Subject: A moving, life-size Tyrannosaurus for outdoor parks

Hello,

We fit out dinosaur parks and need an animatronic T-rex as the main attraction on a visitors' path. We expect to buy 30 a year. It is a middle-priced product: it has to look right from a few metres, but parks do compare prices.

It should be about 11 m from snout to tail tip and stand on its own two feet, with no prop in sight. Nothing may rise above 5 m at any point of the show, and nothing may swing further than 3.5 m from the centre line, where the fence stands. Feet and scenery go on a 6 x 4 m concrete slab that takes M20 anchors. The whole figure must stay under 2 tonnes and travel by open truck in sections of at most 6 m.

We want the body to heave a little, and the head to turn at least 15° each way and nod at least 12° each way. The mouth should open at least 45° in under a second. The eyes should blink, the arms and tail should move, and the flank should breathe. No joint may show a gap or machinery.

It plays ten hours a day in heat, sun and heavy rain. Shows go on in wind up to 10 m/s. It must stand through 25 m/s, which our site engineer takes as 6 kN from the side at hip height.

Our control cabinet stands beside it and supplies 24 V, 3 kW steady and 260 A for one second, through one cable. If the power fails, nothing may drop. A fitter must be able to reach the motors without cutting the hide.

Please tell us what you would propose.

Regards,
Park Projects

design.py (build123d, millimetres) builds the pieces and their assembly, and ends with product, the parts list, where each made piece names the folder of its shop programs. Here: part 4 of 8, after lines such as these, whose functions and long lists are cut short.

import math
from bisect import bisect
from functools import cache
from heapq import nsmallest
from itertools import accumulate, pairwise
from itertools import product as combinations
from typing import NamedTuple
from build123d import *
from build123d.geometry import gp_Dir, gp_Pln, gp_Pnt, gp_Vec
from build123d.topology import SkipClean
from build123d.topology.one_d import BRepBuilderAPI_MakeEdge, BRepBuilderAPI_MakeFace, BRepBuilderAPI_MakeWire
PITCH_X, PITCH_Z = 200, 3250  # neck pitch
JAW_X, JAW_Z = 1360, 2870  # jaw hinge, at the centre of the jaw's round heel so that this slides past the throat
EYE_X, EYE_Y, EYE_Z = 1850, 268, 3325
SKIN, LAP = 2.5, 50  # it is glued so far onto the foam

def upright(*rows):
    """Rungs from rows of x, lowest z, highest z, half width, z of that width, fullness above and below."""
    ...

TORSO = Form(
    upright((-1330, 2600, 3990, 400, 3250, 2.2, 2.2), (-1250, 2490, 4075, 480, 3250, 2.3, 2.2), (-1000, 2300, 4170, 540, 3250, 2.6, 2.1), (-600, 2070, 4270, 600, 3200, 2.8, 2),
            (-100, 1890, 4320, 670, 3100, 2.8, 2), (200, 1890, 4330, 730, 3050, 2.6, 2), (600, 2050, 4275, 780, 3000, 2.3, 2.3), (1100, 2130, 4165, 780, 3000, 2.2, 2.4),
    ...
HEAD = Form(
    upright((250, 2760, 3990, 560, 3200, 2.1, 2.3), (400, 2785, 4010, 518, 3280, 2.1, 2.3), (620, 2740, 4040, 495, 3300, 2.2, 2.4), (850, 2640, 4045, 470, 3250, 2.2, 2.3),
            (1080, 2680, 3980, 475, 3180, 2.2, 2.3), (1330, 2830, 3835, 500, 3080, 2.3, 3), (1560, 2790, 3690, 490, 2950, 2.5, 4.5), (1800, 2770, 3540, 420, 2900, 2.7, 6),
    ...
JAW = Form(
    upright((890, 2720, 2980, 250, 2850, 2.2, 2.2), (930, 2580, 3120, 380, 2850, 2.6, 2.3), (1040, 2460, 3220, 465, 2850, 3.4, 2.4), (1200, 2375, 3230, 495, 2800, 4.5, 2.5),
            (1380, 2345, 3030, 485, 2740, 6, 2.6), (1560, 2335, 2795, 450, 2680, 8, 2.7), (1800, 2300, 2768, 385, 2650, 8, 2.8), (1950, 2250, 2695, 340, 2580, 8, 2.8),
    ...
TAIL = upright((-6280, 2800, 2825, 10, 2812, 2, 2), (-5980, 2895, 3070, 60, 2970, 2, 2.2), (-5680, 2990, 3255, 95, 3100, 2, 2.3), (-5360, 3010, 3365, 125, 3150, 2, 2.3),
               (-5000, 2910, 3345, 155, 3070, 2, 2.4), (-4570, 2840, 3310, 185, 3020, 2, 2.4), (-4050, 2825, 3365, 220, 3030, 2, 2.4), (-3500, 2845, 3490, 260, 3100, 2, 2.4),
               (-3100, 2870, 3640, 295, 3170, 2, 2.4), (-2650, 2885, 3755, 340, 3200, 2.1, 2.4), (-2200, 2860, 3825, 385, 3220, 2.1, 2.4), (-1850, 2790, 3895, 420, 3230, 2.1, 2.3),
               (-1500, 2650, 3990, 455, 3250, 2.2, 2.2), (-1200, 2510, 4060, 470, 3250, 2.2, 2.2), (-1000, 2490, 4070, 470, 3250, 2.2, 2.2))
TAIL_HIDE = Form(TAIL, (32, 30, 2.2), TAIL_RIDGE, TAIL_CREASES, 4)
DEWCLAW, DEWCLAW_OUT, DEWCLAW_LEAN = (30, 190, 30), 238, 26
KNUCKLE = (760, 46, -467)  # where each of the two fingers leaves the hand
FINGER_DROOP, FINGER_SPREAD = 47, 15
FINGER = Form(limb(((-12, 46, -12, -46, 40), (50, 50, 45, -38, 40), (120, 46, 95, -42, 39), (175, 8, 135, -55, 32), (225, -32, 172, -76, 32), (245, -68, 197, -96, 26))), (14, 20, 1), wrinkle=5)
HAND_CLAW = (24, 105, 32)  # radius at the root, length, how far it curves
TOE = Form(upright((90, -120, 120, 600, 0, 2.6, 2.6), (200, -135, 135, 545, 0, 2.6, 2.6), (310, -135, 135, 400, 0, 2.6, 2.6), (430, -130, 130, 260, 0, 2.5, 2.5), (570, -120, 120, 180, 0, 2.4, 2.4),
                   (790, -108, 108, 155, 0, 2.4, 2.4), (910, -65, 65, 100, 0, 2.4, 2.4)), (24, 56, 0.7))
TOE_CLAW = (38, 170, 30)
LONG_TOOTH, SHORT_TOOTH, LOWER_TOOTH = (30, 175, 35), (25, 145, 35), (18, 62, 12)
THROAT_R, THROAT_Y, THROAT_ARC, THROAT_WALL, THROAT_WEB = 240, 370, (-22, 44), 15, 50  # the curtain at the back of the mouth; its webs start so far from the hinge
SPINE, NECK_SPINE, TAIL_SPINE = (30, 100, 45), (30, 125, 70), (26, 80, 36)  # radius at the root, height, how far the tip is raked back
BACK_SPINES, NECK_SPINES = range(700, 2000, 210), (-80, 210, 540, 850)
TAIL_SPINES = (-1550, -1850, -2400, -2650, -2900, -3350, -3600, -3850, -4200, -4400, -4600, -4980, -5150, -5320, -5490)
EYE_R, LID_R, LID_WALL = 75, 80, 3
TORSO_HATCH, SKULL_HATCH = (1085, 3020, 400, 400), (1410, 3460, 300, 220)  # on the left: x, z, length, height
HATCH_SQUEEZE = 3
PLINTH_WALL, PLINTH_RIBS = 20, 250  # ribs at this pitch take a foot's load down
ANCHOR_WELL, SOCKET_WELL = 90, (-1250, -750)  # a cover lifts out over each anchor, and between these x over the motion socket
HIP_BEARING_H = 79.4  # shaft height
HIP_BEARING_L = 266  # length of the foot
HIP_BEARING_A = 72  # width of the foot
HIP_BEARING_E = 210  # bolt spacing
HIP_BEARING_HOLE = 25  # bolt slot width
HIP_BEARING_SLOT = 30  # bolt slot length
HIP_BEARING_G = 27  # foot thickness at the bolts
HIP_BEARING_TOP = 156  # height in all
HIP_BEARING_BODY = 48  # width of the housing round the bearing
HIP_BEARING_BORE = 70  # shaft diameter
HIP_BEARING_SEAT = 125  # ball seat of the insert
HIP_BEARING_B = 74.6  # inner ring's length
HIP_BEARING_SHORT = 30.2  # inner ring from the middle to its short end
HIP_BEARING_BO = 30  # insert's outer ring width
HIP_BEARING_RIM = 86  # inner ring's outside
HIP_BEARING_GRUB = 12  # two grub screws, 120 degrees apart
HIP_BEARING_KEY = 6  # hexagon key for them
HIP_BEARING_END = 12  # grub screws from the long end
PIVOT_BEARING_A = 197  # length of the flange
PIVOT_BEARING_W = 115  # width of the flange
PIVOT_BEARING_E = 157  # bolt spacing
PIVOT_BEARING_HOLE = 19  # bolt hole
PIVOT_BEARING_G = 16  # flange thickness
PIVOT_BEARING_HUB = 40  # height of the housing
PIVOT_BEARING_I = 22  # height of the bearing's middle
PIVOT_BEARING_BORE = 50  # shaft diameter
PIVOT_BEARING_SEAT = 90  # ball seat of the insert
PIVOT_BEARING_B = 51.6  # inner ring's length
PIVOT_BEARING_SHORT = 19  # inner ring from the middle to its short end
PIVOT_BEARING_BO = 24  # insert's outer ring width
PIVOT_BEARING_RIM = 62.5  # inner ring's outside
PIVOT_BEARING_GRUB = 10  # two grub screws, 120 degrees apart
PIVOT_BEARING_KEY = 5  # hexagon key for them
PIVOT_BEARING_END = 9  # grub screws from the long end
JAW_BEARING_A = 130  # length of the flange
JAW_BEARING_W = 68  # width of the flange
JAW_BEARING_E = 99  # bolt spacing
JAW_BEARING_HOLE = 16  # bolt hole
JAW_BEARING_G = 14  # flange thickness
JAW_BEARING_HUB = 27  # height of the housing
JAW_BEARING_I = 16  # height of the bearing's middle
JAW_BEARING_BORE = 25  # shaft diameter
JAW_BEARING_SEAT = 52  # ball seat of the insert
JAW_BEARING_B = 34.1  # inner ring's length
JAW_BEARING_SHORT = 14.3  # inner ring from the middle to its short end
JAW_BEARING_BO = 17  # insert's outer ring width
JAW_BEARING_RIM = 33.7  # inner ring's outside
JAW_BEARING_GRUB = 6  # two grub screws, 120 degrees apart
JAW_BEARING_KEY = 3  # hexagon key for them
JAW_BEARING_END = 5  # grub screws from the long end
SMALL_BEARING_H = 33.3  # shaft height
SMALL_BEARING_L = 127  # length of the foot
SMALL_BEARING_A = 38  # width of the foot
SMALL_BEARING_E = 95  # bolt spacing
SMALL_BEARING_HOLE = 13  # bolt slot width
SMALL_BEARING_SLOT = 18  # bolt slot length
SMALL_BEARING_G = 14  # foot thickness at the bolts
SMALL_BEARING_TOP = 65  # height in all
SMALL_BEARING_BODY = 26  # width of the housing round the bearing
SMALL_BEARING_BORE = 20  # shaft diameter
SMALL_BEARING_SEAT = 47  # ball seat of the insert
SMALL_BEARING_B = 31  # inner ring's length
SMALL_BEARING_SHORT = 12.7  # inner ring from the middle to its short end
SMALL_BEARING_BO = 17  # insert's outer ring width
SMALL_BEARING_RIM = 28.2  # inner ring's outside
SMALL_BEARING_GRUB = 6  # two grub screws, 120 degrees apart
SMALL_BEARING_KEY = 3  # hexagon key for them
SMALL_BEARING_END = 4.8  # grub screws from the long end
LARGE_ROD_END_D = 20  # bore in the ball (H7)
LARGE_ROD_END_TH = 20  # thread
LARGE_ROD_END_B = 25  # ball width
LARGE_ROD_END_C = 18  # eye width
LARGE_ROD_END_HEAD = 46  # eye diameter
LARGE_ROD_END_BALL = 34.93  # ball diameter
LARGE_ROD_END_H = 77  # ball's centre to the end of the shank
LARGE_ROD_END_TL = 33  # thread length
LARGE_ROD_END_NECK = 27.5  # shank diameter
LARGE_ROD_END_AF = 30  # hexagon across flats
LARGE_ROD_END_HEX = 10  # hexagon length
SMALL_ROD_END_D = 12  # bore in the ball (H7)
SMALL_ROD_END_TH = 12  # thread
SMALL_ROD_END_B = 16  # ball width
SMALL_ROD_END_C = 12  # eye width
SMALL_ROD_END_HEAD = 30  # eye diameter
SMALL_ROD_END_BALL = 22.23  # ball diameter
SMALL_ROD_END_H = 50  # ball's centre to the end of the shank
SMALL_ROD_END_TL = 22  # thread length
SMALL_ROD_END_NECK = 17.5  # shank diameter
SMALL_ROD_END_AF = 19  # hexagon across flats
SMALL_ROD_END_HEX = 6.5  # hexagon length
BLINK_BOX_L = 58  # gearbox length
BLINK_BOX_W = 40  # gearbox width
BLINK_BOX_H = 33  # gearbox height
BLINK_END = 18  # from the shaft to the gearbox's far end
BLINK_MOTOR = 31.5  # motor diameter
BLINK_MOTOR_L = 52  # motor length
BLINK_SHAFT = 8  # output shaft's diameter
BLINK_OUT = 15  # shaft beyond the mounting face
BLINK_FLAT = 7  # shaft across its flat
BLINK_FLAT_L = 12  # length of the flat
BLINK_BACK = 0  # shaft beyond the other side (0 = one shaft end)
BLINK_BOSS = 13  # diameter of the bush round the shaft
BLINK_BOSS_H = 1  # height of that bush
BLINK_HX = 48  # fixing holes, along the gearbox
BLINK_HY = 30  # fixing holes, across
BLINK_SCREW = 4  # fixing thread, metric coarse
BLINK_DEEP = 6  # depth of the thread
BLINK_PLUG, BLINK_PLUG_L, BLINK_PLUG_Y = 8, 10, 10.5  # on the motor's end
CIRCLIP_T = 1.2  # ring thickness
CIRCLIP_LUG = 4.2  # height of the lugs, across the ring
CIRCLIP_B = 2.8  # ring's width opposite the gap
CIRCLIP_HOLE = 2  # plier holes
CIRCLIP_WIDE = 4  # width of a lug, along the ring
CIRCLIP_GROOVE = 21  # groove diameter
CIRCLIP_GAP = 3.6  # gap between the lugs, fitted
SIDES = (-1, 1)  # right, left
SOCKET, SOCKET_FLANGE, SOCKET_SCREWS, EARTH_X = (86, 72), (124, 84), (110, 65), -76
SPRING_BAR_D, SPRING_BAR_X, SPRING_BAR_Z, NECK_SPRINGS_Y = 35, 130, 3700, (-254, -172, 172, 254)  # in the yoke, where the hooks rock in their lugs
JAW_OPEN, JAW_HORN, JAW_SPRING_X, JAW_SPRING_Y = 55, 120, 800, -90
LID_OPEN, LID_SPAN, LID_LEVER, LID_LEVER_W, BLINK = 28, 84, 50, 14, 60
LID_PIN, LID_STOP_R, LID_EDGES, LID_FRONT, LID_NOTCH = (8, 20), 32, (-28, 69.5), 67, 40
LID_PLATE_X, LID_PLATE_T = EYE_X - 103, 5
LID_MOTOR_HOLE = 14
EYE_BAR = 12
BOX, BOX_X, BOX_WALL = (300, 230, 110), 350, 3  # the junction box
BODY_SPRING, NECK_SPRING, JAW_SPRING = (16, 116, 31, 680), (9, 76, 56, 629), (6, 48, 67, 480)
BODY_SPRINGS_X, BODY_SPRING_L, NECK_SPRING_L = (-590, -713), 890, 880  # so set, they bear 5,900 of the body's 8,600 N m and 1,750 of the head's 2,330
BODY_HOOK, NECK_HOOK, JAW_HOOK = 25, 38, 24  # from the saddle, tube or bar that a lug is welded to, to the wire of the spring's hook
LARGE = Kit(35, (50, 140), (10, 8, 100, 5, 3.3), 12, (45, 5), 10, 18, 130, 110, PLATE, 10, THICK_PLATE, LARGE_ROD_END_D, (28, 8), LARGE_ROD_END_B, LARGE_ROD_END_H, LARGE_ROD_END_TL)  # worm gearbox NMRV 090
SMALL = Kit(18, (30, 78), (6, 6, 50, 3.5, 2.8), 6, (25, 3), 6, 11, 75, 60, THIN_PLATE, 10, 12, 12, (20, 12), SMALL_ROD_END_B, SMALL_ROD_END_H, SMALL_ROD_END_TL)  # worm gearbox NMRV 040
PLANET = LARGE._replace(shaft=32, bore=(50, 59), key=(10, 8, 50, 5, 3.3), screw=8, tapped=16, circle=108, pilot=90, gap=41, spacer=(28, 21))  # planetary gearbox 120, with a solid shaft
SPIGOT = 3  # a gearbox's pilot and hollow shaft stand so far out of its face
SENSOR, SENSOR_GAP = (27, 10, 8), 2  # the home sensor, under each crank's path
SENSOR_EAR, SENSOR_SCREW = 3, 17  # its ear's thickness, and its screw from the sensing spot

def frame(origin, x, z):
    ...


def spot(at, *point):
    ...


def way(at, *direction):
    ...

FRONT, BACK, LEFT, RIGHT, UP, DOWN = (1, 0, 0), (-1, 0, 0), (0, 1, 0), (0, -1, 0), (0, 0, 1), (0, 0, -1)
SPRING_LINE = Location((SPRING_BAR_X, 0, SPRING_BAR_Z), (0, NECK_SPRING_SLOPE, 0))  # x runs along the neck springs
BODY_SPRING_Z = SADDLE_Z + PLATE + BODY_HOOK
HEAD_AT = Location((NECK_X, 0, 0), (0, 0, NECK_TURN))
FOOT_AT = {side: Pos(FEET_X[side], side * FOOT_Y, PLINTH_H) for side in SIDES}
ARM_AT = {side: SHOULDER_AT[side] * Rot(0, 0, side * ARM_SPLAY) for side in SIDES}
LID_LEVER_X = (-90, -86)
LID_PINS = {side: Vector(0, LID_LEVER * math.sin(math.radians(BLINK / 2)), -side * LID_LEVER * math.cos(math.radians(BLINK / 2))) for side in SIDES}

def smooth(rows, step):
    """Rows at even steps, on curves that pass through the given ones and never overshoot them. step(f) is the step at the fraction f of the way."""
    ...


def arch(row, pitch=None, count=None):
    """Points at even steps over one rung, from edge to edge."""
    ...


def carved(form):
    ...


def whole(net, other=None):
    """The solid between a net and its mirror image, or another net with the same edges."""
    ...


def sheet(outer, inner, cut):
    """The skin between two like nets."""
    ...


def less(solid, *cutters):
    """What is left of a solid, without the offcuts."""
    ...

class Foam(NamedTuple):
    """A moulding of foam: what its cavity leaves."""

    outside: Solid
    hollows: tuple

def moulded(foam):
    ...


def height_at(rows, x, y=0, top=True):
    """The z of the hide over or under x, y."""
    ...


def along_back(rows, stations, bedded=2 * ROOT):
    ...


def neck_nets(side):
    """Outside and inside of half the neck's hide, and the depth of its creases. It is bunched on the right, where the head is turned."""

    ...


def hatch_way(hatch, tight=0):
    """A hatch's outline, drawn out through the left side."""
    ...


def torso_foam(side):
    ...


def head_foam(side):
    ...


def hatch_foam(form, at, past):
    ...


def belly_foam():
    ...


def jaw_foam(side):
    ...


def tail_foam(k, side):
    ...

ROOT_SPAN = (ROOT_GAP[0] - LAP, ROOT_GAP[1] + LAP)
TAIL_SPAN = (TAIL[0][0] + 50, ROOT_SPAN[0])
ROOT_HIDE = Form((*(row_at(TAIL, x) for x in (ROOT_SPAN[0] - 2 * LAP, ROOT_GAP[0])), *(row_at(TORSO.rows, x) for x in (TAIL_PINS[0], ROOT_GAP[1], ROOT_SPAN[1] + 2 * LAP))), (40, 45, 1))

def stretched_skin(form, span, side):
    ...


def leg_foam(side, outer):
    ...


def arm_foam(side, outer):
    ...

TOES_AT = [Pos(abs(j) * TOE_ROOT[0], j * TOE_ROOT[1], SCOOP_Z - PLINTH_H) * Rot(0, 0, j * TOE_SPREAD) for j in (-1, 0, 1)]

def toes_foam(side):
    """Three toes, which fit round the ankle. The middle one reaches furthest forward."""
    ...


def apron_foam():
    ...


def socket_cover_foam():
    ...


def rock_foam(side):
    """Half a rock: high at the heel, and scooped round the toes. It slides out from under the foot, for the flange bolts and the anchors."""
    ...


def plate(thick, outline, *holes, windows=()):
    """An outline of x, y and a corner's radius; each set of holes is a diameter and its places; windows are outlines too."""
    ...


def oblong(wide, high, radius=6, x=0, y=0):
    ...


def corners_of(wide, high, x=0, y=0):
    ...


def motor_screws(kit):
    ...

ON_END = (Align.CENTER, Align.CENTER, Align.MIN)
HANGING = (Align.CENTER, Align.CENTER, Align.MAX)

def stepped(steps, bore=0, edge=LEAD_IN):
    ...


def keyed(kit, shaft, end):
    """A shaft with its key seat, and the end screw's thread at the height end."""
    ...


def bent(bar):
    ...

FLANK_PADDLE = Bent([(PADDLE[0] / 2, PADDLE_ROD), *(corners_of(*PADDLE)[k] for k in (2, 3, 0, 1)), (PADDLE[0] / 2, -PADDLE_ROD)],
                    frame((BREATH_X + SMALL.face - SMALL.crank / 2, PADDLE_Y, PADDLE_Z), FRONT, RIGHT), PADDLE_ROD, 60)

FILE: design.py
def make_flank_paddle():
    return bent(FLANK_PADDLE)


JAW_PEGS = [spot(HEAD_AT, JAW_SPRING_X, JAW_SPRING_Y, PITCH_Z), spot(HEAD_AT, JAW_X, JAW_SPRING_Y, JAW_Z + JAW_HORN)]
JAW_SPRING_ENDS = [a + (b - a).normalized() * JAW_HOOK for a, b in (JAW_PEGS, JAW_PEGS[::-1])]
BODY_SPRING_ENDS = [[Vector(x, 0, BODY_SPRING_Z + z) for z in (0, BODY_SPRING_L)] for x in BODY_SPRINGS_X]
NECK_SPRING_ENDS = [[spot(HEAD_AT * SPRING_LINE, NECK_HOOK + x, y, 0) for x in (0, NECK_SPRING_L)] for y in NECK_SPRINGS_Y]


def spring(sizes, ends):
    wire, outer, coils, _ = sizes
    length = (ends[1] - ends[0]).length
    run = (coils + 2) * math.pi * (outer - wire)  # of wire, with the hooks
    return stepped([(outer, length)], math.sqrt(outer**2 - wire**2 * run / length), 0)


def stretched(ends, on=Location()):
    return frame(ends[0], way(on, *LEFT), ends[1] - ends[0])


def lugs_of(springs, thick, on=Location()):
    return [frame(a, b - a, way(on, *LEFT)) * Pos(0, 0, -thick / 2) for ends in springs for a, b in (ends, ends[::-1])]


def make_body_spring():
    return spring(BODY_SPRING, BODY_SPRING_ENDS[0])


def make_neck_spring():
    return spring(NECK_SPRING, NECK_SPRING_ENDS[0])


def make_jaw_spring():
    return spring(JAW_SPRING, JAW_SPRING_ENDS)


# ---- Printed eyes and lids. Teeth, claws and spines are of skinned urethane foam, since solid resin so thick would sink
def horn(radius, length, curve):
    """It stands on z = 0, swells a little and curves toward +x."""
    with BuildPart() as part:
        for f, size in ((0, 1), (0.25, 1.02), (0.5, 0.9), (0.75, 0.62), (1, 0.12)):
            with BuildSketch(Plane.XY.offset(f * length)):
                with Locations((curve * f * f, 0)):
                    Circle(radius * size)
        loft()
    return part.part


def spike(radius, high, rake):
    """A thorn that is flattened from the sides, and sweeps back toward -x."""
    with BuildPart() as part:
        for f, size in ((0, 1), (0.35, 0.74), (0.7, 0.42), (1, 0.1)):
            with BuildSketch(Plane.XY.offset(f * high)):
                with Locations((-rake * f * (1 + f) / 2, 0)):
                    Ellipse(1.2 * radius * size, 0.75 * radius * size)
        loft()
    return part.part


def make_long_tooth():
    return horn(*LONG_TOOTH)


def make_short_tooth():
    return horn(*SHORT_TOOTH)


def make_lower_tooth():
    return horn(*LOWER_TOOTH)


def make_hand_claw():
    return horn(*HAND_CLAW)


def make_toe_claw():
    return horn(*TOE_CLAW)


def make_dewclaw():
    return horn(*DEWCLAW)


def make_back_spike():
    return spike(*SPINE)


def make_neck_spike():
    return spike(*NECK_SPINE)


def make_tail_spike():
    return spike(*TAIL_SPINE)


BACK_SPINES_AT, TAIL_SPINES_AT = along_back(TORSO.rows, BACK_SPINES), along_back(TAIL, TAIL_SPINES, SKIN)
FINGERS_AT = [ARM_AT[side] * Pos(KNUCKLE[0], j * KNUCKLE[1], KNUCKLE[2]) * Rot(0, FINGER_DROOP, 0) * Rot(0, 0, j * FINGER_SPREAD) for side in SIDES for j in SIDES]
FINGER_TIP = [Vector(x, 0, z) for x, z in (FINGER.rows[-1][:2], FINGER.rows[-1][2:4])]
HAND_CLAWS_AT = [at * frame(sum(FINGER_TIP) / 2, FINGER_TIP[1] - FINGER_TIP[0], (FINGER_TIP[1] - FINGER_TIP[0]).cross(Vector(LEFT))) for at in FINGERS_AT]
TOE_CLAWS_AT = [FOOT_AT[side] * at * frame((TOE.rows[-1][0], 0, TOE_CLAW[0] + 6), DOWN, FRONT) for side in SIDES for at in TOES_AT]


def make_eye():
    """A closed, hollow ball that looks along +y; its pupil is painted. The slot behind slides up over the end of the eye bar."""
    with BuildPart() as eye:
        Sphere(EYE_R)
        Sphere(EYE_R - LID_WALL, mode=Mode.SUBTRACT)
        with Locations((0, 28 - EYE_R, 0)):
            Box(EYE_BAR + 8, EYE_R, 2 * EYE_R, align=(Align.CENTER, Align.MAX, Align.CENTER))
        Sphere(EYE_R, mode=Mode.INTERSECT)
        with Locations((0, 25.1 - EYE_R, -EYE_BAR / 2)):
            Box(EYE_BAR + 0.2, EYE_R, EYE_R, align=(Align.CENTER, Align.MAX, Align.MIN), mode=Mode.SUBTRACT)
        Cylinder(3, EYE_R + 1, align=HANGING, mode=Mode.SUBTRACT)  # the drain
    return eye.part


def eyelid(side):
    """A shell over the eye, with its hub and lever behind. The right lid turns on a pin.
    The left one is pushed on the motor's shaft; its spigot keeps it in the plate when the motor is drawn out."""
    back, spigot = LID_PLATE_X + LID_PLATE_T + 1 - EYE_X, LID_PLATE_T
    pin = (LID_PINS[side].Y, LID_PINS[side].Z)
    with BuildPart() as lid:
        Sphere(LID_R, rotation=(0, 90, 0))
        with BuildSketch(Plane.YZ.offset(-LID_R)):
            Polygon((0, 0), *((side * 2 * LID_R * math.cos(a), 2 * LID_R * math.sin(a)) for a in (math.radians(LID_OPEN + f * LID_SPAN) for f in (0, 0.5, 1)[::side])), align=None)
        extrude(amount=LID_R + LID_FRONT, mode=Mode.INTERSECT)
        with BuildSketch(Plane.YZ):
            Circle(LID_NOTCH)
        extrude(amount=LID_R, mode=Mode.SUBTRACT)  # the front corner is blunt
        with Locations((0, side * sum(LID_EDGES) / 2)):
            Box(3 * LID_R, LID_EDGES[1] - LID_EDGES[0], 3 * LID_R, mode=Mode.INTERSECT)  # both edges are blunt
        with BuildSketch(Plane.YZ.offset(back)):
            Circle(12)
        extrude(amount=-back - EYE_R)
        if side > 0:
            with BuildSketch(Plane.YZ.offset(back)):
                Circle(LID_MOTOR_HOLE / 2 - 0.5)
            extrude(amount=-spigot)
        with BuildSketch(Plane.YZ.offset(LID_LEVER_X[0])):
            SlotCenterPoint((pin[0] / 2, pin[1] / 2), pin, LID_LEVER_W)
        extrude(amount=LID_LEVER_X[1] - LID_LEVER_X[0])
        Sphere(LID_R - LID_WALL, rotation=(90, 0, 0), mode=Mode.SUBTRACT)
        with BuildSketch(Plane.YZ.offset(back - spigot)):
            Circle(BLINK_SHAFT / 2 - 0.02 if side > 0 else LID_PIN[0] / 2 + 0.25)
            if side > 0:
                with Locations((BLINK_FLAT - BLINK_SHAFT / 2 + 2, 0)):
                    Rectangle(4, 10, mode=Mode.SUBTRACT)  # the flat of the shaft
            with Locations(pin):
                Circle(2.2)
        extrude(amount=16 + spigot, mode=Mode.SUBTRACT)
    return lid.part


def make_right_eyelid():
    return eyelid(-1)


def make_left_eyelid():
    return eyelid(1)


# ---- The mouth
TONGUE = upright(*((x, height_at(JAW.rows, x) - 14, height_at(JAW.rows, x) + high, w, height_at(JAW.rows, x) + 2, 3, 3)
                   for x, high, w in ((1620, 5, 230), (1750, 5, 230), (1870, 5, 215), (1950, 6, 200), (2010, 9, 185), (2070, 9, 170), (2140, 14, 155), (2220, 26, 140), (2380, 36, 120), (2490, 24, 70), (2520, 8, 25))))
PALATE = upright(*((x, height_at(HEAD.rows, x, 0, False) - 5, height_at(HEAD.rows, x, 0, False) + 14, w, height_at(HEAD.rows, x, 0, False) - 2, 3, 3)
                   for x, w in ((1620, 270), (1750, 260), (1870, 245), (1950, 235), (2010, 228), (2070, 220), (2140, 212), (2220, 205), (2400, 185), (2560, 150), (2660, 70))))


def lining(rows):
    return whole([arch(row, count=12) for row in smooth(rows, lambda f: 35)])


def make_tongue():
    return lining(TONGUE)


def make_palate():
    return lining(PALATE)


def make_finger():
    return whole(carved(FINGER)[0])


def throat_foam():
    """A curtain about the jaw's hinge, with a web at each corner of the mouth. It rides on the jaw, and closes the throat when the mouth opens."""

    def sector(radius, half_width, back, high):
        with BuildPart() as part:
            with BuildSketch(Plane.XZ):
                Circle(radius)
                with Locations((back, 0)):
                    Rectangle(radius, high, align=(Align.MIN, Align.CENTER), mode=Mode.INTERSECT)
            extrude(amount=half_width, both=True)
        return part.part.solid()

    chord = 2 * THROAT_R * math.sin(math.radians(THROAT_ARC[1] - THROAT_ARC[0]) / 2)
    return Foam(sector(THROAT_R, THROAT_Y, THROAT_WEB, chord), (sector(THROAT_R - THROAT_WALL, THROAT_Y - THROAT_WALL, THROAT_WEB / 2, 2 * THROAT_R),))


def make_plinth_apron():
    return moulded(apron_foam())


def make_socket_cover():
    return moulded(socket_cover_foam())

def make_anchor_cover():
    return plate(PLINTH_WALL, oblong(ANCHOR_WELL + 2 * HATCH_SQUEEZE, ANCHOR_WELL + 2 * HATCH_SQUEEZE))


def make_plinth_rock_right_half():
    return moulded(rock_foam(-1))


def make_plinth_rock_left_half():
    return moulded(rock_foam(1))


def make_throat():
    return moulded(throat_foam())


@cache
def make_right_jaw_skin():
    return moulded(jaw_foam(-1))


def make_left_jaw_skin():
    return make_right_jaw_skin().mirror(Plane.XZ)


@cache
def make_right_head_skin():
    return moulded(head_foam(-1))


def make_left_head_skin():
    return less(make_right_head_skin().mirror(Plane.XZ), hatch_way(SKULL_HATCH, HATCH_SQUEEZE))


@cache
def make_right_tail_skin_5():
    return moulded(tail_foam(4, -1))


def make_left_tail_skin_5():
    return make_right_tail_skin_5().mirror(Plane.XZ)


@cache
def make_right_tail_skin_4():
    return moulded(tail_foam(3, -1))


def make_left_tail_skin_4():
    return make_right_tail_skin_4().mirror(Plane.XZ)


@cache
def make_right_tail_skin_3():
    return moulded(tail_foam(2, -1))


def make_left_tail_skin_3():
    return make_right_tail_skin_3().mirror(Plane.XZ)


@cache
def make_right_tail_skin_2():
    return moulded(tail_foam(1, -1))


def make_left_tail_skin_2():
    return make_right_tail_skin_2().mirror(Plane.XZ)


@cache
def make_right_tail_skin_1():
    return moulded(tail_foam(0, -1))


def make_left_tail_skin_1():
    return make_right_tail_skin_1().mirror(Plane.XZ)


def make_right_torso_skin():
    return moulded(torso_foam(-1))


def make_left_torso_skin():
    return moulded(torso_foam(1))


@cache
def make_right_arm_inner_skin():
    return moulded(arm_foam(-1, False))


@cache
def make_right_arm_outer_skin():
    return moulded(arm_foam(-1, True))


def make_left_arm_inner_skin():
    return make_right_arm_inner_skin().mirror(Plane.XZ)


def make_left_arm_outer_skin():
    return make_right_arm_outer_skin().mirror(Plane.XZ)


def make_right_leg_inner_skin():
    return moulded(leg_foam(-1, False))


def make_right_leg_outer_skin():
    return moulded(leg_foam(-1, True))


def make_left_leg_inner_skin():
    return moulded(leg_foam(1, False))


def make_left_leg_outer_skin():
    return moulded(leg_foam(1, True))


def make_right_toes():
    return moulded(toes_foam(-1))


def make_left_toes():
    return moulded(toes_foam(1))


def make_belly_hatch():
    return moulded(belly_foam())


def make_skull_hatch():
    return moulded(hatch_foam(HEAD, SKULL_HATCH, (5, 0)))


def make_torso_hatch():
    return moulded(hatch_foam(TORSO, TORSO_HATCH, (5, 5)))


def make_stretch_skin_neck_right():
    return sheet(*neck_nets(-1))


def make_stretch_skin_neck_left():
    return sheet(*neck_nets(1))


def make_stretch_skin_root_right():
    return stretched_skin(ROOT_HIDE, ROOT_SPAN, -1)


def make_stretch_skin_root_left():
    return stretched_skin(ROOT_HIDE, ROOT_SPAN, 1)


def make_stretch_skin_tail_right():
    return stretched_skin(TAIL_HIDE, TAIL_SPAN, -1)


def make_stretch_skin_tail_left():
    return stretched_skin(TAIL_HIDE, TAIL_SPAN, 1)


HEXAGONS = {4: (7, 2.8), 6: (10, 4), 8: (13, 5.3), 10: (16, 6.4), 12: (18, 7.5), 14: (21, 8.8), 16: (24, 10), 20: (30, 12.5), 24: (36, 15)}  # ISO 4017: across flats, height


def hex_bolt(d, length):
    with BuildPart() as bolt:
        with BuildSketch():
            RegularPolygon(HEXAGONS[d][0] / 2, 6, major_radius=False)
        extrude(amount=HEXAGONS[d][1])
        Cylinder(d / 2, length, align=HANGING)
    return bolt.part


def nut(d, high):
    with BuildPart() as part:
        with BuildSketch():
            RegularPolygon(HEXAGONS[d][0] / 2, 6, major_radius=False)
        extrude(amount=high)
        Hole(d / 2)
    return part.part


def cap_screw(d, length, head, key):
    with BuildPart() as screw:
        Cylinder(head / 2, d, align=ON_END)
        Cylinder(d / 2, length, align=HANGING)
        with BuildSketch(Plane.XY.offset(d)):
            RegularPolygon(key / 2, 6, major_radius=False)
        extrude(amount=-0.55 * d, mode=Mode.SUBTRACT)
    return screw.part


def button_screw(d, length):
    """ISO 7380: its low head lets the crank pass."""
    with BuildPart() as screw:
        Cone(0.875 * d, 0.45 * d, 0.55 * d, align=ON_END)
        Cylinder(d / 2, length, align=HANGING)
        with BuildSketch(Plane.XY.offset(0.55 * d)):
            RegularPolygon((d / 2 + 1) / 2, 6, major_radius=False)
        extrude(amount=-0.33 * d, mode=Mode.SUBTRACT)
    return screw.part


def washer(bore, d, thick):
    return stepped([(d, thick)], bore, 0)


def eye_bolt(bolt):
    """The eye lies at the origin."""
    with BuildPart() as part:
        Cylinder(bolt.eye / 2, bolt.thick, rotation=(90, 0, 0))
        Cylinder(bolt.d / 2, bolt.length, align=HANGING)
        Cylinder(bolt.hole / 2, bolt.thick, rotation=(90, 0, 0), mode=Mode.SUBTRACT)
    return part.part


def eyes_of(bolt, seats_at, sizes):
    """The spring's curved hook bears on both rims of the eye."""
    wire, inside = sizes[0], sizes[1] / 2 - sizes[0]
    curve = inside - math.sqrt(inside**2 - (bolt.thick / 2) ** 2)
    return [at * Pos(0, 0, bolt.out - (bolt.hole - wire) / 2 + curve) for at in seats_at]


def nuts_of(seats_at, thick):
    """One on each side, locked against each other."""
    return [at * side for at in seats_at for side in (Location(), Location((0, 0, -thick), (180, 0, 0)))]


def make_home_sensor():
    """It senses upward, over the origin."""
    length, wide, high = SENSOR
    with BuildPart() as sensor:
        with Locations((-wide / 2, 0)):
            for size in ((length, wide, SENSOR_EAR), (length - wide, wide, high)):
                Box(*size, align=(Align.MIN, Align.CENTER, Align.MIN))
        with Locations((SENSOR_SCREW, 0)):
            Hole(1.6)
    return sensor.part


def stud_length(drive):
    return drive.rod - 2 * (drive.kit.reach - drive.kit.thread + 4)


def threaded_rod(drive):
    with BuildPart() as rod:
        Cylinder(drive.kit.pin / 2, stud_length(drive), align=HANGING)
    return rod.part


def rod_place(drive):
    return drive.rod_ends((drive.rod + stud_length(drive)) / 2)[0]


def parallel_key(kit):
    with BuildPart() as key:
        with BuildSketch():
            SlotOverall(kit.key[2], kit.key[0])
        extrude(amount=kit.key[1])
    return key.part


def make_hip_bearing_housing():
    hub = HIP_BEARING_TOP - HIP_BEARING_H
    with BuildPart() as housing:
        with BuildSketch():
            RectangleRounded(HIP_BEARING_L, HIP_BEARING_A, 0.3 * HIP_BEARING_A)
        extrude(amount=HIP_BEARING_G)
        fillet(housing.edges().group_by(Axis.Z)[-1], 2)
        with BuildSketch(Plane.XZ):
            with Locations((0, HIP_BEARING_H)):
                Circle(hub)
            Polygon((-1.12 * hub, 0.5 * HIP_BEARING_G), (1.12 * hub, 0.5 * HIP_BEARING_G), (hub, HIP_BEARING_H), (-hub, HIP_BEARING_H), align=None)
        extrude(amount=HIP_BEARING_BODY / 2, both=True)
        split(bisect_by=Plane.XY)  # nothing hangs below the foot
        with Locations(Pos(0, 0, HIP_BEARING_H) * Rot(0, 40, 0)):  # the grease nipple
            Cylinder(3.5, hub + 3, align=(Align.CENTER, Align.CENTER, Align.MIN))
            Cylinder(2.2, hub + 7, align=(Align.CENTER, Align.CENTER, Align.MIN))
        with Locations((0, 0, HIP_BEARING_H)):
            Sphere(HIP_BEARING_SEAT / 2 + 0.2, mode=Mode.SUBTRACT)  # the insert swivels in this seat
        with Locations((0, HIP_BEARING_BODY / 2, HIP_BEARING_H)):
            Box(HIP_BEARING_BO + 0.6, HIP_BEARING_BODY, HIP_BEARING_SEAT + 0.4, mode=Mode.SUBTRACT)  # the insert goes in here, turned on edge
        Box(1.7 * hub, HIP_BEARING_A - 14, 0.6 * HIP_BEARING_G, mode=Mode.SUBTRACT)  # hollow below
        with BuildSketch():
            with Locations((-HIP_BEARING_E / 2, 0), (HIP_BEARING_E / 2, 0)):
                SlotOverall(HIP_BEARING_SLOT, HIP_BEARING_HOLE)
        extrude(amount=HIP_BEARING_G, mode=Mode.SUBTRACT)
    return housing.part


def make_hip_bearing_outer_ring():
    with BuildPart() as ring:
        Sphere(HIP_BEARING_SEAT / 2)
        Cylinder(HIP_BEARING_SEAT, HIP_BEARING_BO, mode=Mode.INTERSECT)
        Cylinder(HIP_BEARING_RIM / 2 + 0.05, HIP_BEARING_BO, mode=Mode.SUBTRACT)
        with Locations((0, 0, -HIP_BEARING_BO / 2), (0, 0, HIP_BEARING_BO / 2)):
            Cylinder(0.2 * HIP_BEARING_RIM + 0.3 * HIP_BEARING_SEAT, 2.4, mode=Mode.SUBTRACT)  # the seals lie a little deep
    return Location((0, 0, HIP_BEARING_H), (90, 0, 0)) * ring.part


def make_hip_bearing_inner_ring():
    with BuildPart() as ring:
        Cylinder(HIP_BEARING_RIM / 2, HIP_BEARING_B, align=(Align.CENTER, Align.CENTER, Align.MIN))
        chamfer(ring.edges().filter_by(GeomType.CIRCLE), 0.6)
        Cylinder(HIP_BEARING_BORE / 2, 3 * HIP_BEARING_B, mode=Mode.SUBTRACT)
        for turn in (80, -160):
            side = Pos(0, 0, HIP_BEARING_B - HIP_BEARING_END) * Rot(0, 0, turn) * Pos(HIP_BEARING_RIM / 2, 0, 0) * Rot(0, 90, 0)
            with Locations(side):
                Cylinder(HIP_BEARING_GRUB / 2, 1.6, mode=Mode.SUBTRACT)  # a grub screw, just under the surface
            with BuildSketch(Plane(side)):
                RegularPolygon(HIP_BEARING_KEY / math.sqrt(3), 6)
            extrude(amount=-3, mode=Mode.SUBTRACT)
    return Location((0, HIP_BEARING_SHORT, HIP_BEARING_H), (90, 0, 0)) * ring.part


def make_pivot_bearing_housing():
    with BuildPart() as housing:
        with BuildSketch():
            Circle(PIVOT_BEARING_W / 2)
            with Locations((-PIVOT_BEARING_E / 2, 0), (PIVOT_BEARING_E / 2, 0)):
                Circle((PIVOT_BEARING_A - PIVOT_BEARING_E) / 2)
            make_hull()
        extrude(amount=PIVOT_BEARING_G)
        fillet(housing.edges().group_by(Axis.Z)[-1], 1.5)
        with Locations((0, 0, PIVOT_BEARING_G)):
            Cone(PIVOT_BEARING_W / 2 - 2, 0.46 * PIVOT_BEARING_W, PIVOT_BEARING_HUB - PIVOT_BEARING_G, align=(Align.CENTER, Align.CENTER, Align.MIN))
        with Locations(Pos(0, 0, (PIVOT_BEARING_G + PIVOT_BEARING_HUB) / 2 + 1) * Rot(0, 0, -50) * Rot(0, 90, 0)):  # the grease nipple
            Cylinder(3.5, PIVOT_BEARING_W / 2 + 4, align=(Align.CENTER, Align.CENTER, Align.MIN))
            Cylinder(2.2, PIVOT_BEARING_W / 2 + 8, align=(Align.CENTER, Align.CENTER, Align.MIN))
        with Locations((0, 0, PIVOT_BEARING_I)):
            Sphere(PIVOT_BEARING_SEAT / 2 + 0.05, mode=Mode.SUBTRACT)  # the insert swivels in this seat
        with Locations((0, 0, PIVOT_BEARING_I / 2)):
            Box(PIVOT_BEARING_SEAT + 0.1, PIVOT_BEARING_BO + 0.6, PIVOT_BEARING_I, mode=Mode.SUBTRACT)  # the insert goes in here, turned on edge
        Cylinder(0.43 * PIVOT_BEARING_W, 0.7 * PIVOT_BEARING_G, mode=Mode.SUBTRACT)  # the back is hollow
        with Locations((-PIVOT_BEARING_E / 2, 0), (PIVOT_BEARING_E / 2, 0)):
            Cylinder(PIVOT_BEARING_HOLE / 2, 3 * PIVOT_BEARING_G, mode=Mode.SUBTRACT)
    return housing.part


def make_pivot_bearing_outer_ring():
    with BuildPart() as ring:
        Sphere(PIVOT_BEARING_SEAT / 2)
        Cylinder(PIVOT_BEARING_SEAT, PIVOT_BEARING_BO, mode=Mode.INTERSECT)
        Cylinder(PIVOT_BEARING_RIM / 2 + 0.05, PIVOT_BEARING_BO, mode=Mode.SUBTRACT)
        with Locations((0, 0, -PIVOT_BEARING_BO / 2), (0, 0, PIVOT_BEARING_BO / 2)):
            Cylinder(0.2 * PIVOT_BEARING_RIM + 0.3 * PIVOT_BEARING_SEAT, 2.4, mode=Mode.SUBTRACT)  # the seals lie a little deep
    return Pos(0, 0, PIVOT_BEARING_I) * ring.part


def make_pivot_bearing_inner_ring():
    with BuildPart() as ring:
        Cylinder(PIVOT_BEARING_RIM / 2, PIVOT_BEARING_B, align=(Align.CENTER, Align.CENTER, Align.MIN))
        chamfer(ring.edges().filter_by(GeomType.CIRCLE), 0.6)
        Cylinder(PIVOT_BEARING_BORE / 2, 3 * PIVOT_BEARING_B, mode=Mode.SUBTRACT)
        for turn in (-100, 20):
            side = Pos(0, 0, PIVOT_BEARING_B - PIVOT_BEARING_END) * Rot(0, 0, turn) * Pos(PIVOT_BEARING_RIM / 2, 0, 0) * Rot(0, 90, 0)
            with Locations(side):
                Cylinder(PIVOT_BEARING_GRUB / 2, 1.6, mode=Mode.SUBTRACT)  # a grub screw, just under the surface
            with BuildSketch(Plane(side)):
                RegularPolygon(PIVOT_BEARING_KEY / math.sqrt(3), 6)
            extrude(amount=-3, mode=Mode.SUBTRACT)
    return Pos(0, 0, PIVOT_BEARING_I - PIVOT_BEARING_SHORT) * ring.part


def make_jaw_bearing_housing():
    with BuildPart() as housing:
        with BuildSketch():
            Circle(JAW_BEARING_W / 2)
            with Locations((-JAW_BEARING_E / 2, 0), (JAW_BEARING_E / 2, 0)):
                Circle((JAW_BEARING_A - JAW_BEARING_E) / 2)
            make_hull()
        extrude(amount=JAW_BEARING_G)
        fillet(housing.edges().group_by(Axis.Z)[-1], 1.5)
        with Locations((0, 0, JAW_BEARING_G)):
            Cone(JAW_BEARING_W / 2 - 2, 0.46 * JAW_BEARING_W, JAW_BEARING_HUB - JAW_BEARING_G, align=(Align.CENTER, Align.CENTER, Align.MIN))
        with Locations(Pos(0, 0, (JAW_BEARING_G + JAW_BEARING_HUB) / 2 + 1) * Rot(0, 0, -50) * Rot(0, 90, 0)):  # the grease nipple
            Cylinder(3.5, JAW_BEARING_W / 2 + 4, align=(Align.CENTER, Align.CENTER, Align.MIN))
            Cylinder(2.2, JAW_BEARING_W / 2 + 8, align=(Align.CENTER, Align.CENTER, Align.MIN))
        with Locations((0, 0, JAW_BEARING_I)):
            Sphere(JAW_BEARING_SEAT / 2 + 0.05, mode=Mode.SUBTRACT)  # the insert swivels in this seat
        with Locations((0, 0, JAW_BEARING_I / 2)):
            Box(JAW_BEARING_SEAT + 0.1, JAW_BEARING_BO + 0.6, JAW_BEARING_I, mode=Mode.SUBTRACT)  # the insert goes in here, turned on edge
        Cylinder(0.43 * JAW_BEARING_W, 0.7 * JAW_BEARING_G, mode=Mode.SUBTRACT)  # the back is hollow
        with Locations((-JAW_BEARING_E / 2, 0), (JAW_BEARING_E / 2, 0)):
            Cylinder(JAW_BEARING_HOLE / 2, 3 * JAW_BEARING_G, mode=Mode.SUBTRACT)
    return housing.part


def make_jaw_bearing_outer_ring():
    with BuildPart() as ring:
        Sphere(JAW_BEARING_SEAT / 2)
        Cylinder(JAW_BEARING_SEAT, JAW_BEARING_BO, mode=Mode.INTERSECT)
        Cylinder(JAW_BEARING_RIM / 2 + 0.05, JAW_BEARING_BO, mode=Mode.SUBTRACT)
        with Locations((0, 0, -JAW_BEARING_BO / 2), (0, 0, JAW_BEARING_BO / 2)):
            Cylinder(0.2 * JAW_BEARING_RIM + 0.3 * JAW_BEARING_SEAT, 2.4, mode=Mode.SUBTRACT)  # the seals lie a little deep
    return Pos(0, 0, JAW_BEARING_I) * ring.part


def make_jaw_bearing_inner_ring():
    with BuildPart() as ring:
        Cylinder(JAW_BEARING_RIM / 2, JAW_BEARING_B, align=(Align.CENTER, Align.CENTER, Align.MIN))
        chamfer(ring.edges().filter_by(GeomType.CIRCLE), 0.6)
        Cylinder(JAW_BEARING_BORE / 2, 3 * JAW_BEARING_B, mode=Mode.SUBTRACT)
        for turn in (-100, 20):
            side = Pos(0, 0, JAW_BEARING_B - JAW_BEARING_END) * Rot(0, 0, turn) * Pos(JAW_BEARING_RIM / 2, 0, 0) * Rot(0, 90, 0)
            with Locations(side):
                Cylinder(JAW_BEARING_GRUB / 2, 1.6, mode=Mode.SUBTRACT)  # a grub screw, just under the surface
            with BuildSketch(Plane(side)):
                RegularPolygon(JAW_BEARING_KEY / math.sqrt(3), 6)
            extrude(amount=-3, mode=Mode.SUBTRACT)
    return Pos(0, 0, JAW_BEARING_I - JAW_BEARING_SHORT) * ring.part


def make_small_bearing_housing():
    hub = SMALL_BEARING_TOP - SMALL_BEARING_H
    with BuildPart() as housing:
        with BuildSketch():
            RectangleRounded(SMALL_BEARING_L, SMALL_BEARING_A, 0.3 * SMALL_BEARING_A)
        extrude(amount=SMALL_BEARING_G)
        fillet(housing.edges().group_by(Axis.Z)[-1], 2)
        with BuildSketch(Plane.XZ):
            with Locations((0, SMALL_BEARING_H)):
                Circle(hub)
            Polygon((-1.12 * hub, 0.5 * SMALL_BEARING_G), (1.12 * hub, 0.5 * SMALL_BEARING_G), (hub, SMALL_BEARING_H), (-hub, SMALL_BEARING_H), align=None)
        extrude(amount=SMALL_BEARING_BODY / 2, both=True)
        split(bisect_by=Plane.XY)  # nothing hangs below the foot
        with Locations(Pos(0, 0, SMALL_BEARING_H) * Rot(0, 40, 0)):  # the grease nipple
            Cylinder(3.5, hub + 3, align=(Align.CENTER, Align.CENTER, Align.MIN))
            Cylinder(2.2, hub + 7, align=(Align.CENTER, Align.CENTER, Align.MIN))
        with Locations((0, 0, SMALL_BEARING_H)):
            Sphere(SMALL_BEARING_SEAT / 2 + 0.2, mode=Mode.SUBTRACT)  # the insert swivels in this seat
        with Locations((0, SMALL_BEARING_BODY / 2, SMALL_BEARING_H)):
            Box(SMALL_BEARING_BO + 0.6, SMALL_BEARING_BODY, SMALL_BEARING_SEAT + 0.4, mode=Mode.SUBTRACT)  # the insert goes in here, turned on edge
        Box(1.7 * hub, SMALL_BEARING_A - 14, 0.6 * SMALL_BEARING_G, mode=Mode.SUBTRACT)  # hollow below
        with BuildSketch():
            with Locations((-SMALL_BEARING_E / 2, 0), (SMALL_BEARING_E / 2, 0)):
                SlotOverall(SMALL_BEARING_SLOT, SMALL_BEARING_HOLE)
        extrude(amount=SMALL_BEARING_G, mode=Mode.SUBTRACT)
    return housing.part


def make_small_bearing_outer_ring():
    with BuildPart() as ring:
        Sphere(SMALL_BEARING_SEAT / 2)
        Cylinder(SMALL_BEARING_SEAT, SMALL_BEARING_BO, mode=Mode.INTERSECT)
        Cylinder(SMALL_BEARING_RIM / 2 + 0.05, SMALL_BEARING_BO, mode=Mode.SUBTRACT)
        with Locations((0, 0, -SMALL_BEARING_BO / 2), (0, 0, SMALL_BEARING_BO / 2)):
            Cylinder(0.2 * SMALL_BEARING_RIM + 0.3 * SMALL_BEARING_SEAT, 2.4, mode=Mode.SUBTRACT)  # the seals lie a little deep
    return Location((0, 0, SMALL_BEARING_H), (90, 0, 0)) * ring.part


def make_small_bearing_inner_ring():
    with BuildPart() as ring:
        Cylinder(SMALL_BEARING_RIM / 2, SMALL_BEARING_B, align=(Align.CENTER, Align.CENTER, Align.MIN))
        chamfer(ring.edges().filter_by(GeomType.CIRCLE), 0.6)
        Cylinder(SMALL_BEARING_BORE / 2, 3 * SMALL_BEARING_B, mode=Mode.SUBTRACT)
        for turn in (80, -160):
            side = Pos(0, 0, SMALL_BEARING_B - SMALL_BEARING_END) * Rot(0, 0, turn) * Pos(SMALL_BEARING_RIM / 2, 0, 0) * Rot(0, 90, 0)
            with Locations(side):
                Cylinder(SMALL_BEARING_GRUB / 2, 1.6, mode=Mode.SUBTRACT)  # a grub screw, just under the surface
            with BuildSketch(Plane(side)):
                RegularPolygon(SMALL_BEARING_KEY / math.sqrt(3), 6)
            extrude(amount=-3, mode=Mode.SUBTRACT)
    return Location((0, SMALL_BEARING_SHORT, SMALL_BEARING_H), (90, 0, 0)) * ring.part


def make_large_rod_end_body():
    with BuildPart() as body:
        with Locations(Location((0, 0, 0), (90, 0, 0))):
            Cylinder(LARGE_ROD_END_HEAD / 2, LARGE_ROD_END_C)
        fillet(body.edges().filter_by(GeomType.CIRCLE), LARGE_ROD_END_C * 0.15)
        with Locations((0, 0, -LARGE_ROD_END_H)):
            Cylinder(LARGE_ROD_END_NECK / 2, LARGE_ROD_END_H - LARGE_ROD_END_BALL / 4 - LARGE_ROD_END_HEAD / 4, align=(Align.CENTER, Align.CENTER, Align.MIN))
        with BuildSketch(Plane.XY.offset(-LARGE_ROD_END_H)):
            RegularPolygon(LARGE_ROD_END_AF / 2, 6, major_radius=False)
        extrude(amount=LARGE_ROD_END_HEX)
        with Locations((0, 0, -LARGE_ROD_END_H)):
            Cylinder(LARGE_ROD_END_TH / 2, LARGE_ROD_END_TL, align=(Align.CENTER, Align.CENTER, Align.MIN), mode=Mode.SUBTRACT)  # tapped
        with Locations(Location((0, LARGE_ROD_END_C / 2, 0), (90, 0, 0)), Location((0, -LARGE_ROD_END_C / 2, 0), (90, 0, 0))):
            Cylinder(LARGE_ROD_END_BALL * 0.35 + LARGE_ROD_END_HEAD * 0.15, LARGE_ROD_END_C * 0.1, mode=Mode.SUBTRACT)  # the race lies a little below the eye's faces
        Sphere(LARGE_ROD_END_BALL / 2 + 0.03, mode=Mode.SUBTRACT)
    return body.part


def make_large_rod_end_ball():
    with BuildPart() as ball:
        Sphere(LARGE_ROD_END_BALL / 2)
        Box(LARGE_ROD_END_BALL, LARGE_ROD_END_B, LARGE_ROD_END_BALL, mode=Mode.INTERSECT)
        with Locations(Location((0, 0, 0), (90, 0, 0))):
            Cylinder(LARGE_ROD_END_D / 2, LARGE_ROD_END_B, mode=Mode.SUBTRACT)
    return ball.part


def make_small_rod_end_body():
    with BuildPart() as body:
        with Locations(Location((0, 0, 0), (90, 0, 0))):
            Cylinder(SMALL_ROD_END_HEAD / 2, SMALL_ROD_END_C)
        fillet(body.edges().filter_by(GeomType.CIRCLE), SMALL_ROD_END_C * 0.15)
        with Locations((0, 0, -SMALL_ROD_END_H)):
            Cylinder(SMALL_ROD_END_NECK / 2, SMALL_ROD_END_H - SMALL_ROD_END_BALL / 4 - SMALL_ROD_END_HEAD / 4, align=(Align.CENTER, Align.CENTER, Align.MIN))
        with BuildSketch(Plane.XY.offset(-SMALL_ROD_END_H)):
            RegularPolygon(SMALL_ROD_END_AF / 2, 6, major_radius=False)
        extrude(amount=SMALL_ROD_END_HEX)
        with Locations((0, 0, -SMALL_ROD_END_H)):
            Cylinder(SMALL_ROD_END_TH / 2, SMALL_ROD_END_TL, align=(Align.CENTER, Align.CENTER, Align.MIN), mode=Mode.SUBTRACT)  # tapped
        with Locations(Location((0, SMALL_ROD_END_C / 2, 0), (90, 0, 0)), Location((0, -SMALL_ROD_END_C / 2, 0), (90, 0, 0))):
            Cylinder(SMALL_ROD_END_BALL * 0.35 + SMALL_ROD_END_HEAD * 0.15, SMALL_ROD_END_C * 0.1, mode=Mode.SUBTRACT)  # the race lies a little below the eye's faces
        Sphere(SMALL_ROD_END_BALL / 2 + 0.03, mode=Mode.SUBTRACT)
    return body.part


def make_small_rod_end_ball():
    with BuildPart() as ball:
        Sphere(SMALL_ROD_END_BALL / 2)
        Box(SMALL_ROD_END_BALL, SMALL_ROD_END_B, SMALL_ROD_END_BALL, mode=Mode.INTERSECT)
        with Locations(Location((0, 0, 0), (90, 0, 0))):
            Cylinder(SMALL_ROD_END_D / 2, SMALL_ROD_END_B, mode=Mode.SUBTRACT)
    return ball.part


def make_blink_gearbox():
    mid = BLINK_END - BLINK_BOX_L / 2
    with BuildPart() as gearbox:
        with Locations((mid, 0, -BLINK_BOX_H / 2)):
            Box(BLINK_BOX_L, BLINK_BOX_W, BLINK_BOX_H)
        fillet(gearbox.edges().filter_by(Axis.Z), 3)
        with BuildSketch(Plane.XY.offset(-2)):
            with Locations((mid, 0)):
                RectangleRounded(BLINK_BOX_L, BLINK_BOX_W, 3)
                RectangleRounded(BLINK_BOX_L - 0.8, BLINK_BOX_W - 0.8, 2.6, mode=Mode.SUBTRACT)
        extrude(amount=-0.4, mode=Mode.SUBTRACT)  # the joint under the cover plate
        with Locations((0, 0, BLINK_BOSS_H / 2)):
            Cylinder(BLINK_BOSS / 2, BLINK_BOSS_H)
        with Locations((0, 0, -BLINK_BOX_H / 2)):
            Cylinder(BLINK_SHAFT / 2 + 0.05, 2 * BLINK_BOX_H, mode=Mode.SUBTRACT)
        with Locations(*[(mid + x * BLINK_HX / 2, y * BLINK_HY / 2, -BLINK_DEEP / 2) for x in (-1, 1) for y in (-1, 1)]):
            Cylinder(BLINK_SCREW / 2, BLINK_DEEP, mode=Mode.SUBTRACT)
    return gearbox.part


def make_blink_motor():
    back = BLINK_END - BLINK_BOX_L - BLINK_MOTOR_L
    with BuildPart() as motor:
        with Locations(Location((back + BLINK_MOTOR_L / 2, 0, -BLINK_BOX_H / 2), (0, 90, 0))):
            Cylinder(BLINK_MOTOR / 2, BLINK_MOTOR_L)
        fillet(motor.faces().sort_by(Axis.X)[0].edges(), 1.5)
        with Locations(Location((back - 1.2, 0, -BLINK_BOX_H / 2), (0, 90, 0))):
            Cylinder(BLINK_MOTOR * 0.2, 2.4)  # the rear bearing
    return motor.part


def make_blink_plug():
    with BuildPart() as plug:
        with Locations(Location((BLINK_END - BLINK_BOX_L - BLINK_MOTOR_L, BLINK_PLUG_Y, -BLINK_BOX_H / 2), (0, -90, 0))):
            Cylinder(BLINK_PLUG / 2, BLINK_PLUG_L, align=ON_END)
    return plug.part


def make_blink_shaft():
    with BuildPart() as shaft:
        with Locations((0, 0, (BLINK_OUT - BLINK_BOX_H - BLINK_BACK) / 2)):
            Cylinder(BLINK_SHAFT / 2, BLINK_OUT + BLINK_BOX_H + BLINK_BACK)
        chamfer(shaft.edges().filter_by(GeomType.CIRCLE), 0.4)
        with Locations((BLINK_FLAT, 0, BLINK_OUT - BLINK_FLAT_L / 2)):
            Box(BLINK_SHAFT, BLINK_SHAFT, BLINK_FLAT_L, mode=Mode.SUBTRACT)
        if BLINK_BACK:
            with Locations((BLINK_FLAT, 0, BLINK_FLAT_L / 2 - BLINK_BOX_H - BLINK_BACK)):
                Box(BLINK_SHAFT, BLINK_SHAFT, BLINK_FLAT_L, mode=Mode.SUBTRACT)
    return shaft.part


def make_link_screw():
    return cap_screw(4, 16, 7, 3)


def make_circlip_ring():
    inner = CIRCLIP_GROOVE / 2  # it sits on the groove's floor
    across = CIRCLIP_GAP / 2 + CIRCLIP_WIDE / 2  # from the middle to a plier hole
    with BuildPart() as ring:
        with BuildSketch() as flat:
            with Locations((0, 0.2 * CIRCLIP_B)):
                Circle(inner + 0.8 * CIRCLIP_B)  # off centre: the ring thins towards its lugs
            with Locations((-across, -0.6 * inner), (across, -0.6 * inner)):
                Rectangle(CIRCLIP_WIDE, inner + CIRCLIP_LUG, align=(Align.CENTER, Align.MAX))
            Circle(inner + CIRCLIP_LUG, mode=Mode.INTERSECT)
            Circle(inner, mode=Mode.SUBTRACT)
            Rectangle(CIRCLIP_GAP, inner + 2 * CIRCLIP_LUG, align=(Align.CENTER, Align.MAX), mode=Mode.SUBTRACT)
            fillet(flat.vertices(), 0.15 * CIRCLIP_B)
            down = math.sqrt((inner + CIRCLIP_LUG - CIRCLIP_HOLE) ** 2 - across**2)
            with Locations((-across, -down), (across, -down)):
                Circle(CIRCLIP_HOLE / 2, mode=Mode.SUBTRACT)  # for the pliers
        extrude(amount=CIRCLIP_T)
    return ring.part


def bolts_of(b, places, lift=0):
    return [at * Pos(j * b.bolts / 2, 0, b.foot + lift) for at in places for j in SIDES]


def output_face(kit, case, bore, depth=None):
    """A gearbox's spigot, the bore of its output shaft and its four tapped holes, on z = 0."""
    with BuildPart() as part:
        add(case)
        Cylinder(kit.pilot / 2, SPIGOT, align=ON_END)
        Hole(bore / 2 + 0.05, depth)
        with Locations(*motor_screws(kit)):
            Hole(kit.screw / 2, kit.tapped)
    return part.part


WORM_LEAD, JAW_LEAD, SMALL_LEAD = (160, -140, -172), (0, -65, -250), (135, 40, -81)  # where each motor's lead plugs in
PLANET_COLLAR = (45, 60)  # its output shaft behind the hub: diameter, depth in the case


@cache
def double_worm_gearmotor():
    """Worm gearboxes of 40 and 90 centres, one behind the other, with the motor, its power-off brake and its encoder."""
    deep = LARGE.bore[1] - 2 * SPIGOT
    with BuildPart() as case:
        with BuildSketch():
            with Locations((0, 16)):
                RectangleRounded(206, 238, 30)
        extrude(amount=-deep)
        with Locations(*((x, -15, z) for x in (-103, 103) for z in range(-112, -10, 18))):
            Box(16, 110, 9, mode=Mode.SUBTRACT)  # cooling ribs
        with Locations((112, 90, -deep / 2)):
            Cylinder(42, 34, rotation=(0, 90, 0))
        with Locations((WORM_LEAD[0], 90, -deep / 2 - 11)):
            Box(72, 100, 121)
        with Locations(Location((WORM_LEAD[0], 40, -deep / 2 - 40), (90, 0, 0))):
            for d, length in ((90, 220), (80, 258), (60, 290)):  # motor, brake and encoder
                Cylinder(d / 2, length, align=ON_END)
        with Locations(WORM_LEAD):
            Box(44, 56, 30, align=ON_END)
    return output_face(LARGE, case.part, LARGE.bore[0])


def planetary_gearmotor():
    with BuildPart() as case:
        for d, length in ((120, 150), (90, 320), (80, 360)):  # gearbox, motor, brake and encoder
            Cylinder(d / 2, length, align=HANGING)
        with Locations(JAW_LEAD):
            Box(44, 30, 56, align=(Align.CENTER, Align.MIN, Align.CENTER))
    return output_face(PLANET, case.part, *PLANET_COLLAR)


def small_gearmotor():
    deep = SMALL.bore[1] - 2 * SPIGOT
    with BuildPart() as case:
        with BuildSketch():
            with Locations((0, 11)):
                RectangleRounded(100, 122, 12)
        extrude(amount=-deep)
        with Locations(Location((45, SMALL_LEAD[1], -deep / 2), (0, 90, 0))):
            Cylinder(30, 135, align=ON_END)
            Cylinder(20, 155, align=ON_END)
        with Locations(SMALL_LEAD):
            Box(36, 28, 22, align=ON_END)
    return output_face(SMALL, case.part, SMALL.bore[0])


def output_shaft():
    """The planetary gearbox's. It ends 1 short of the crank's outer face, so that the end screw draws the hub on to its shoulder."""
    d, depth = PLANET_COLLAR
    return keyed(PLANET, Pos(0, 0, 1) * stepped([(PLANET.shaft, PLANET.bore[1] - 1), (d, PLANET.face - PLANET.bore[1] + depth - 0.1)], edge=0), 1)


def make_motion_socket():
    with BuildPart() as socket:
        with BuildSketch():
            RectangleRounded(*SOCKET_FLANGE, 6)
        extrude(amount=4)
        with BuildSketch():
            RectangleRounded(*SOCKET, 6)
        extrude(amount=28, both=True)
        with BuildSketch(Plane.XY.offset(28)):
            RectangleRounded(SOCKET[0] - 8, SOCKET[1] - 8, 3)
        extrude(amount=-16, mode=Mode.SUBTRACT)
        with Locations(*corners_of(*SOCKET_SCREWS)):
            Hole(2.25)
    return socket.part


def make_earth_lug():
    with BuildPart() as lug:
        add(washer(6.4, 12, 1))
        with Locations((0, 13, 0)):
            Box(6, 16, 1, align=ON_END)
    return lug.part


BOX_FEET = corners_of(BOX[0] - 30, BOX[1] - 30)
BOX_FLOOR, ENTRY_Z = 14, 82  # the top of the bosses, and the height of the glands
LARGE_LEAD = 15  # the hybrid lead of a 370 W motor
FRONT_ENTRIES, BACK_ENTRY = [(26 * k - 91, d) for k, d in enumerate((LARGE_LEAD, LARGE_LEAD, LARGE_LEAD, 8, 8, LARGE_LEAD, 8, LARGE_LEAD))], (40, 36)  # each gland's place, and the lead that it grips
FUSE_BLOCK, FUSE_BLOCK_Y = (230, 60, 45), 55
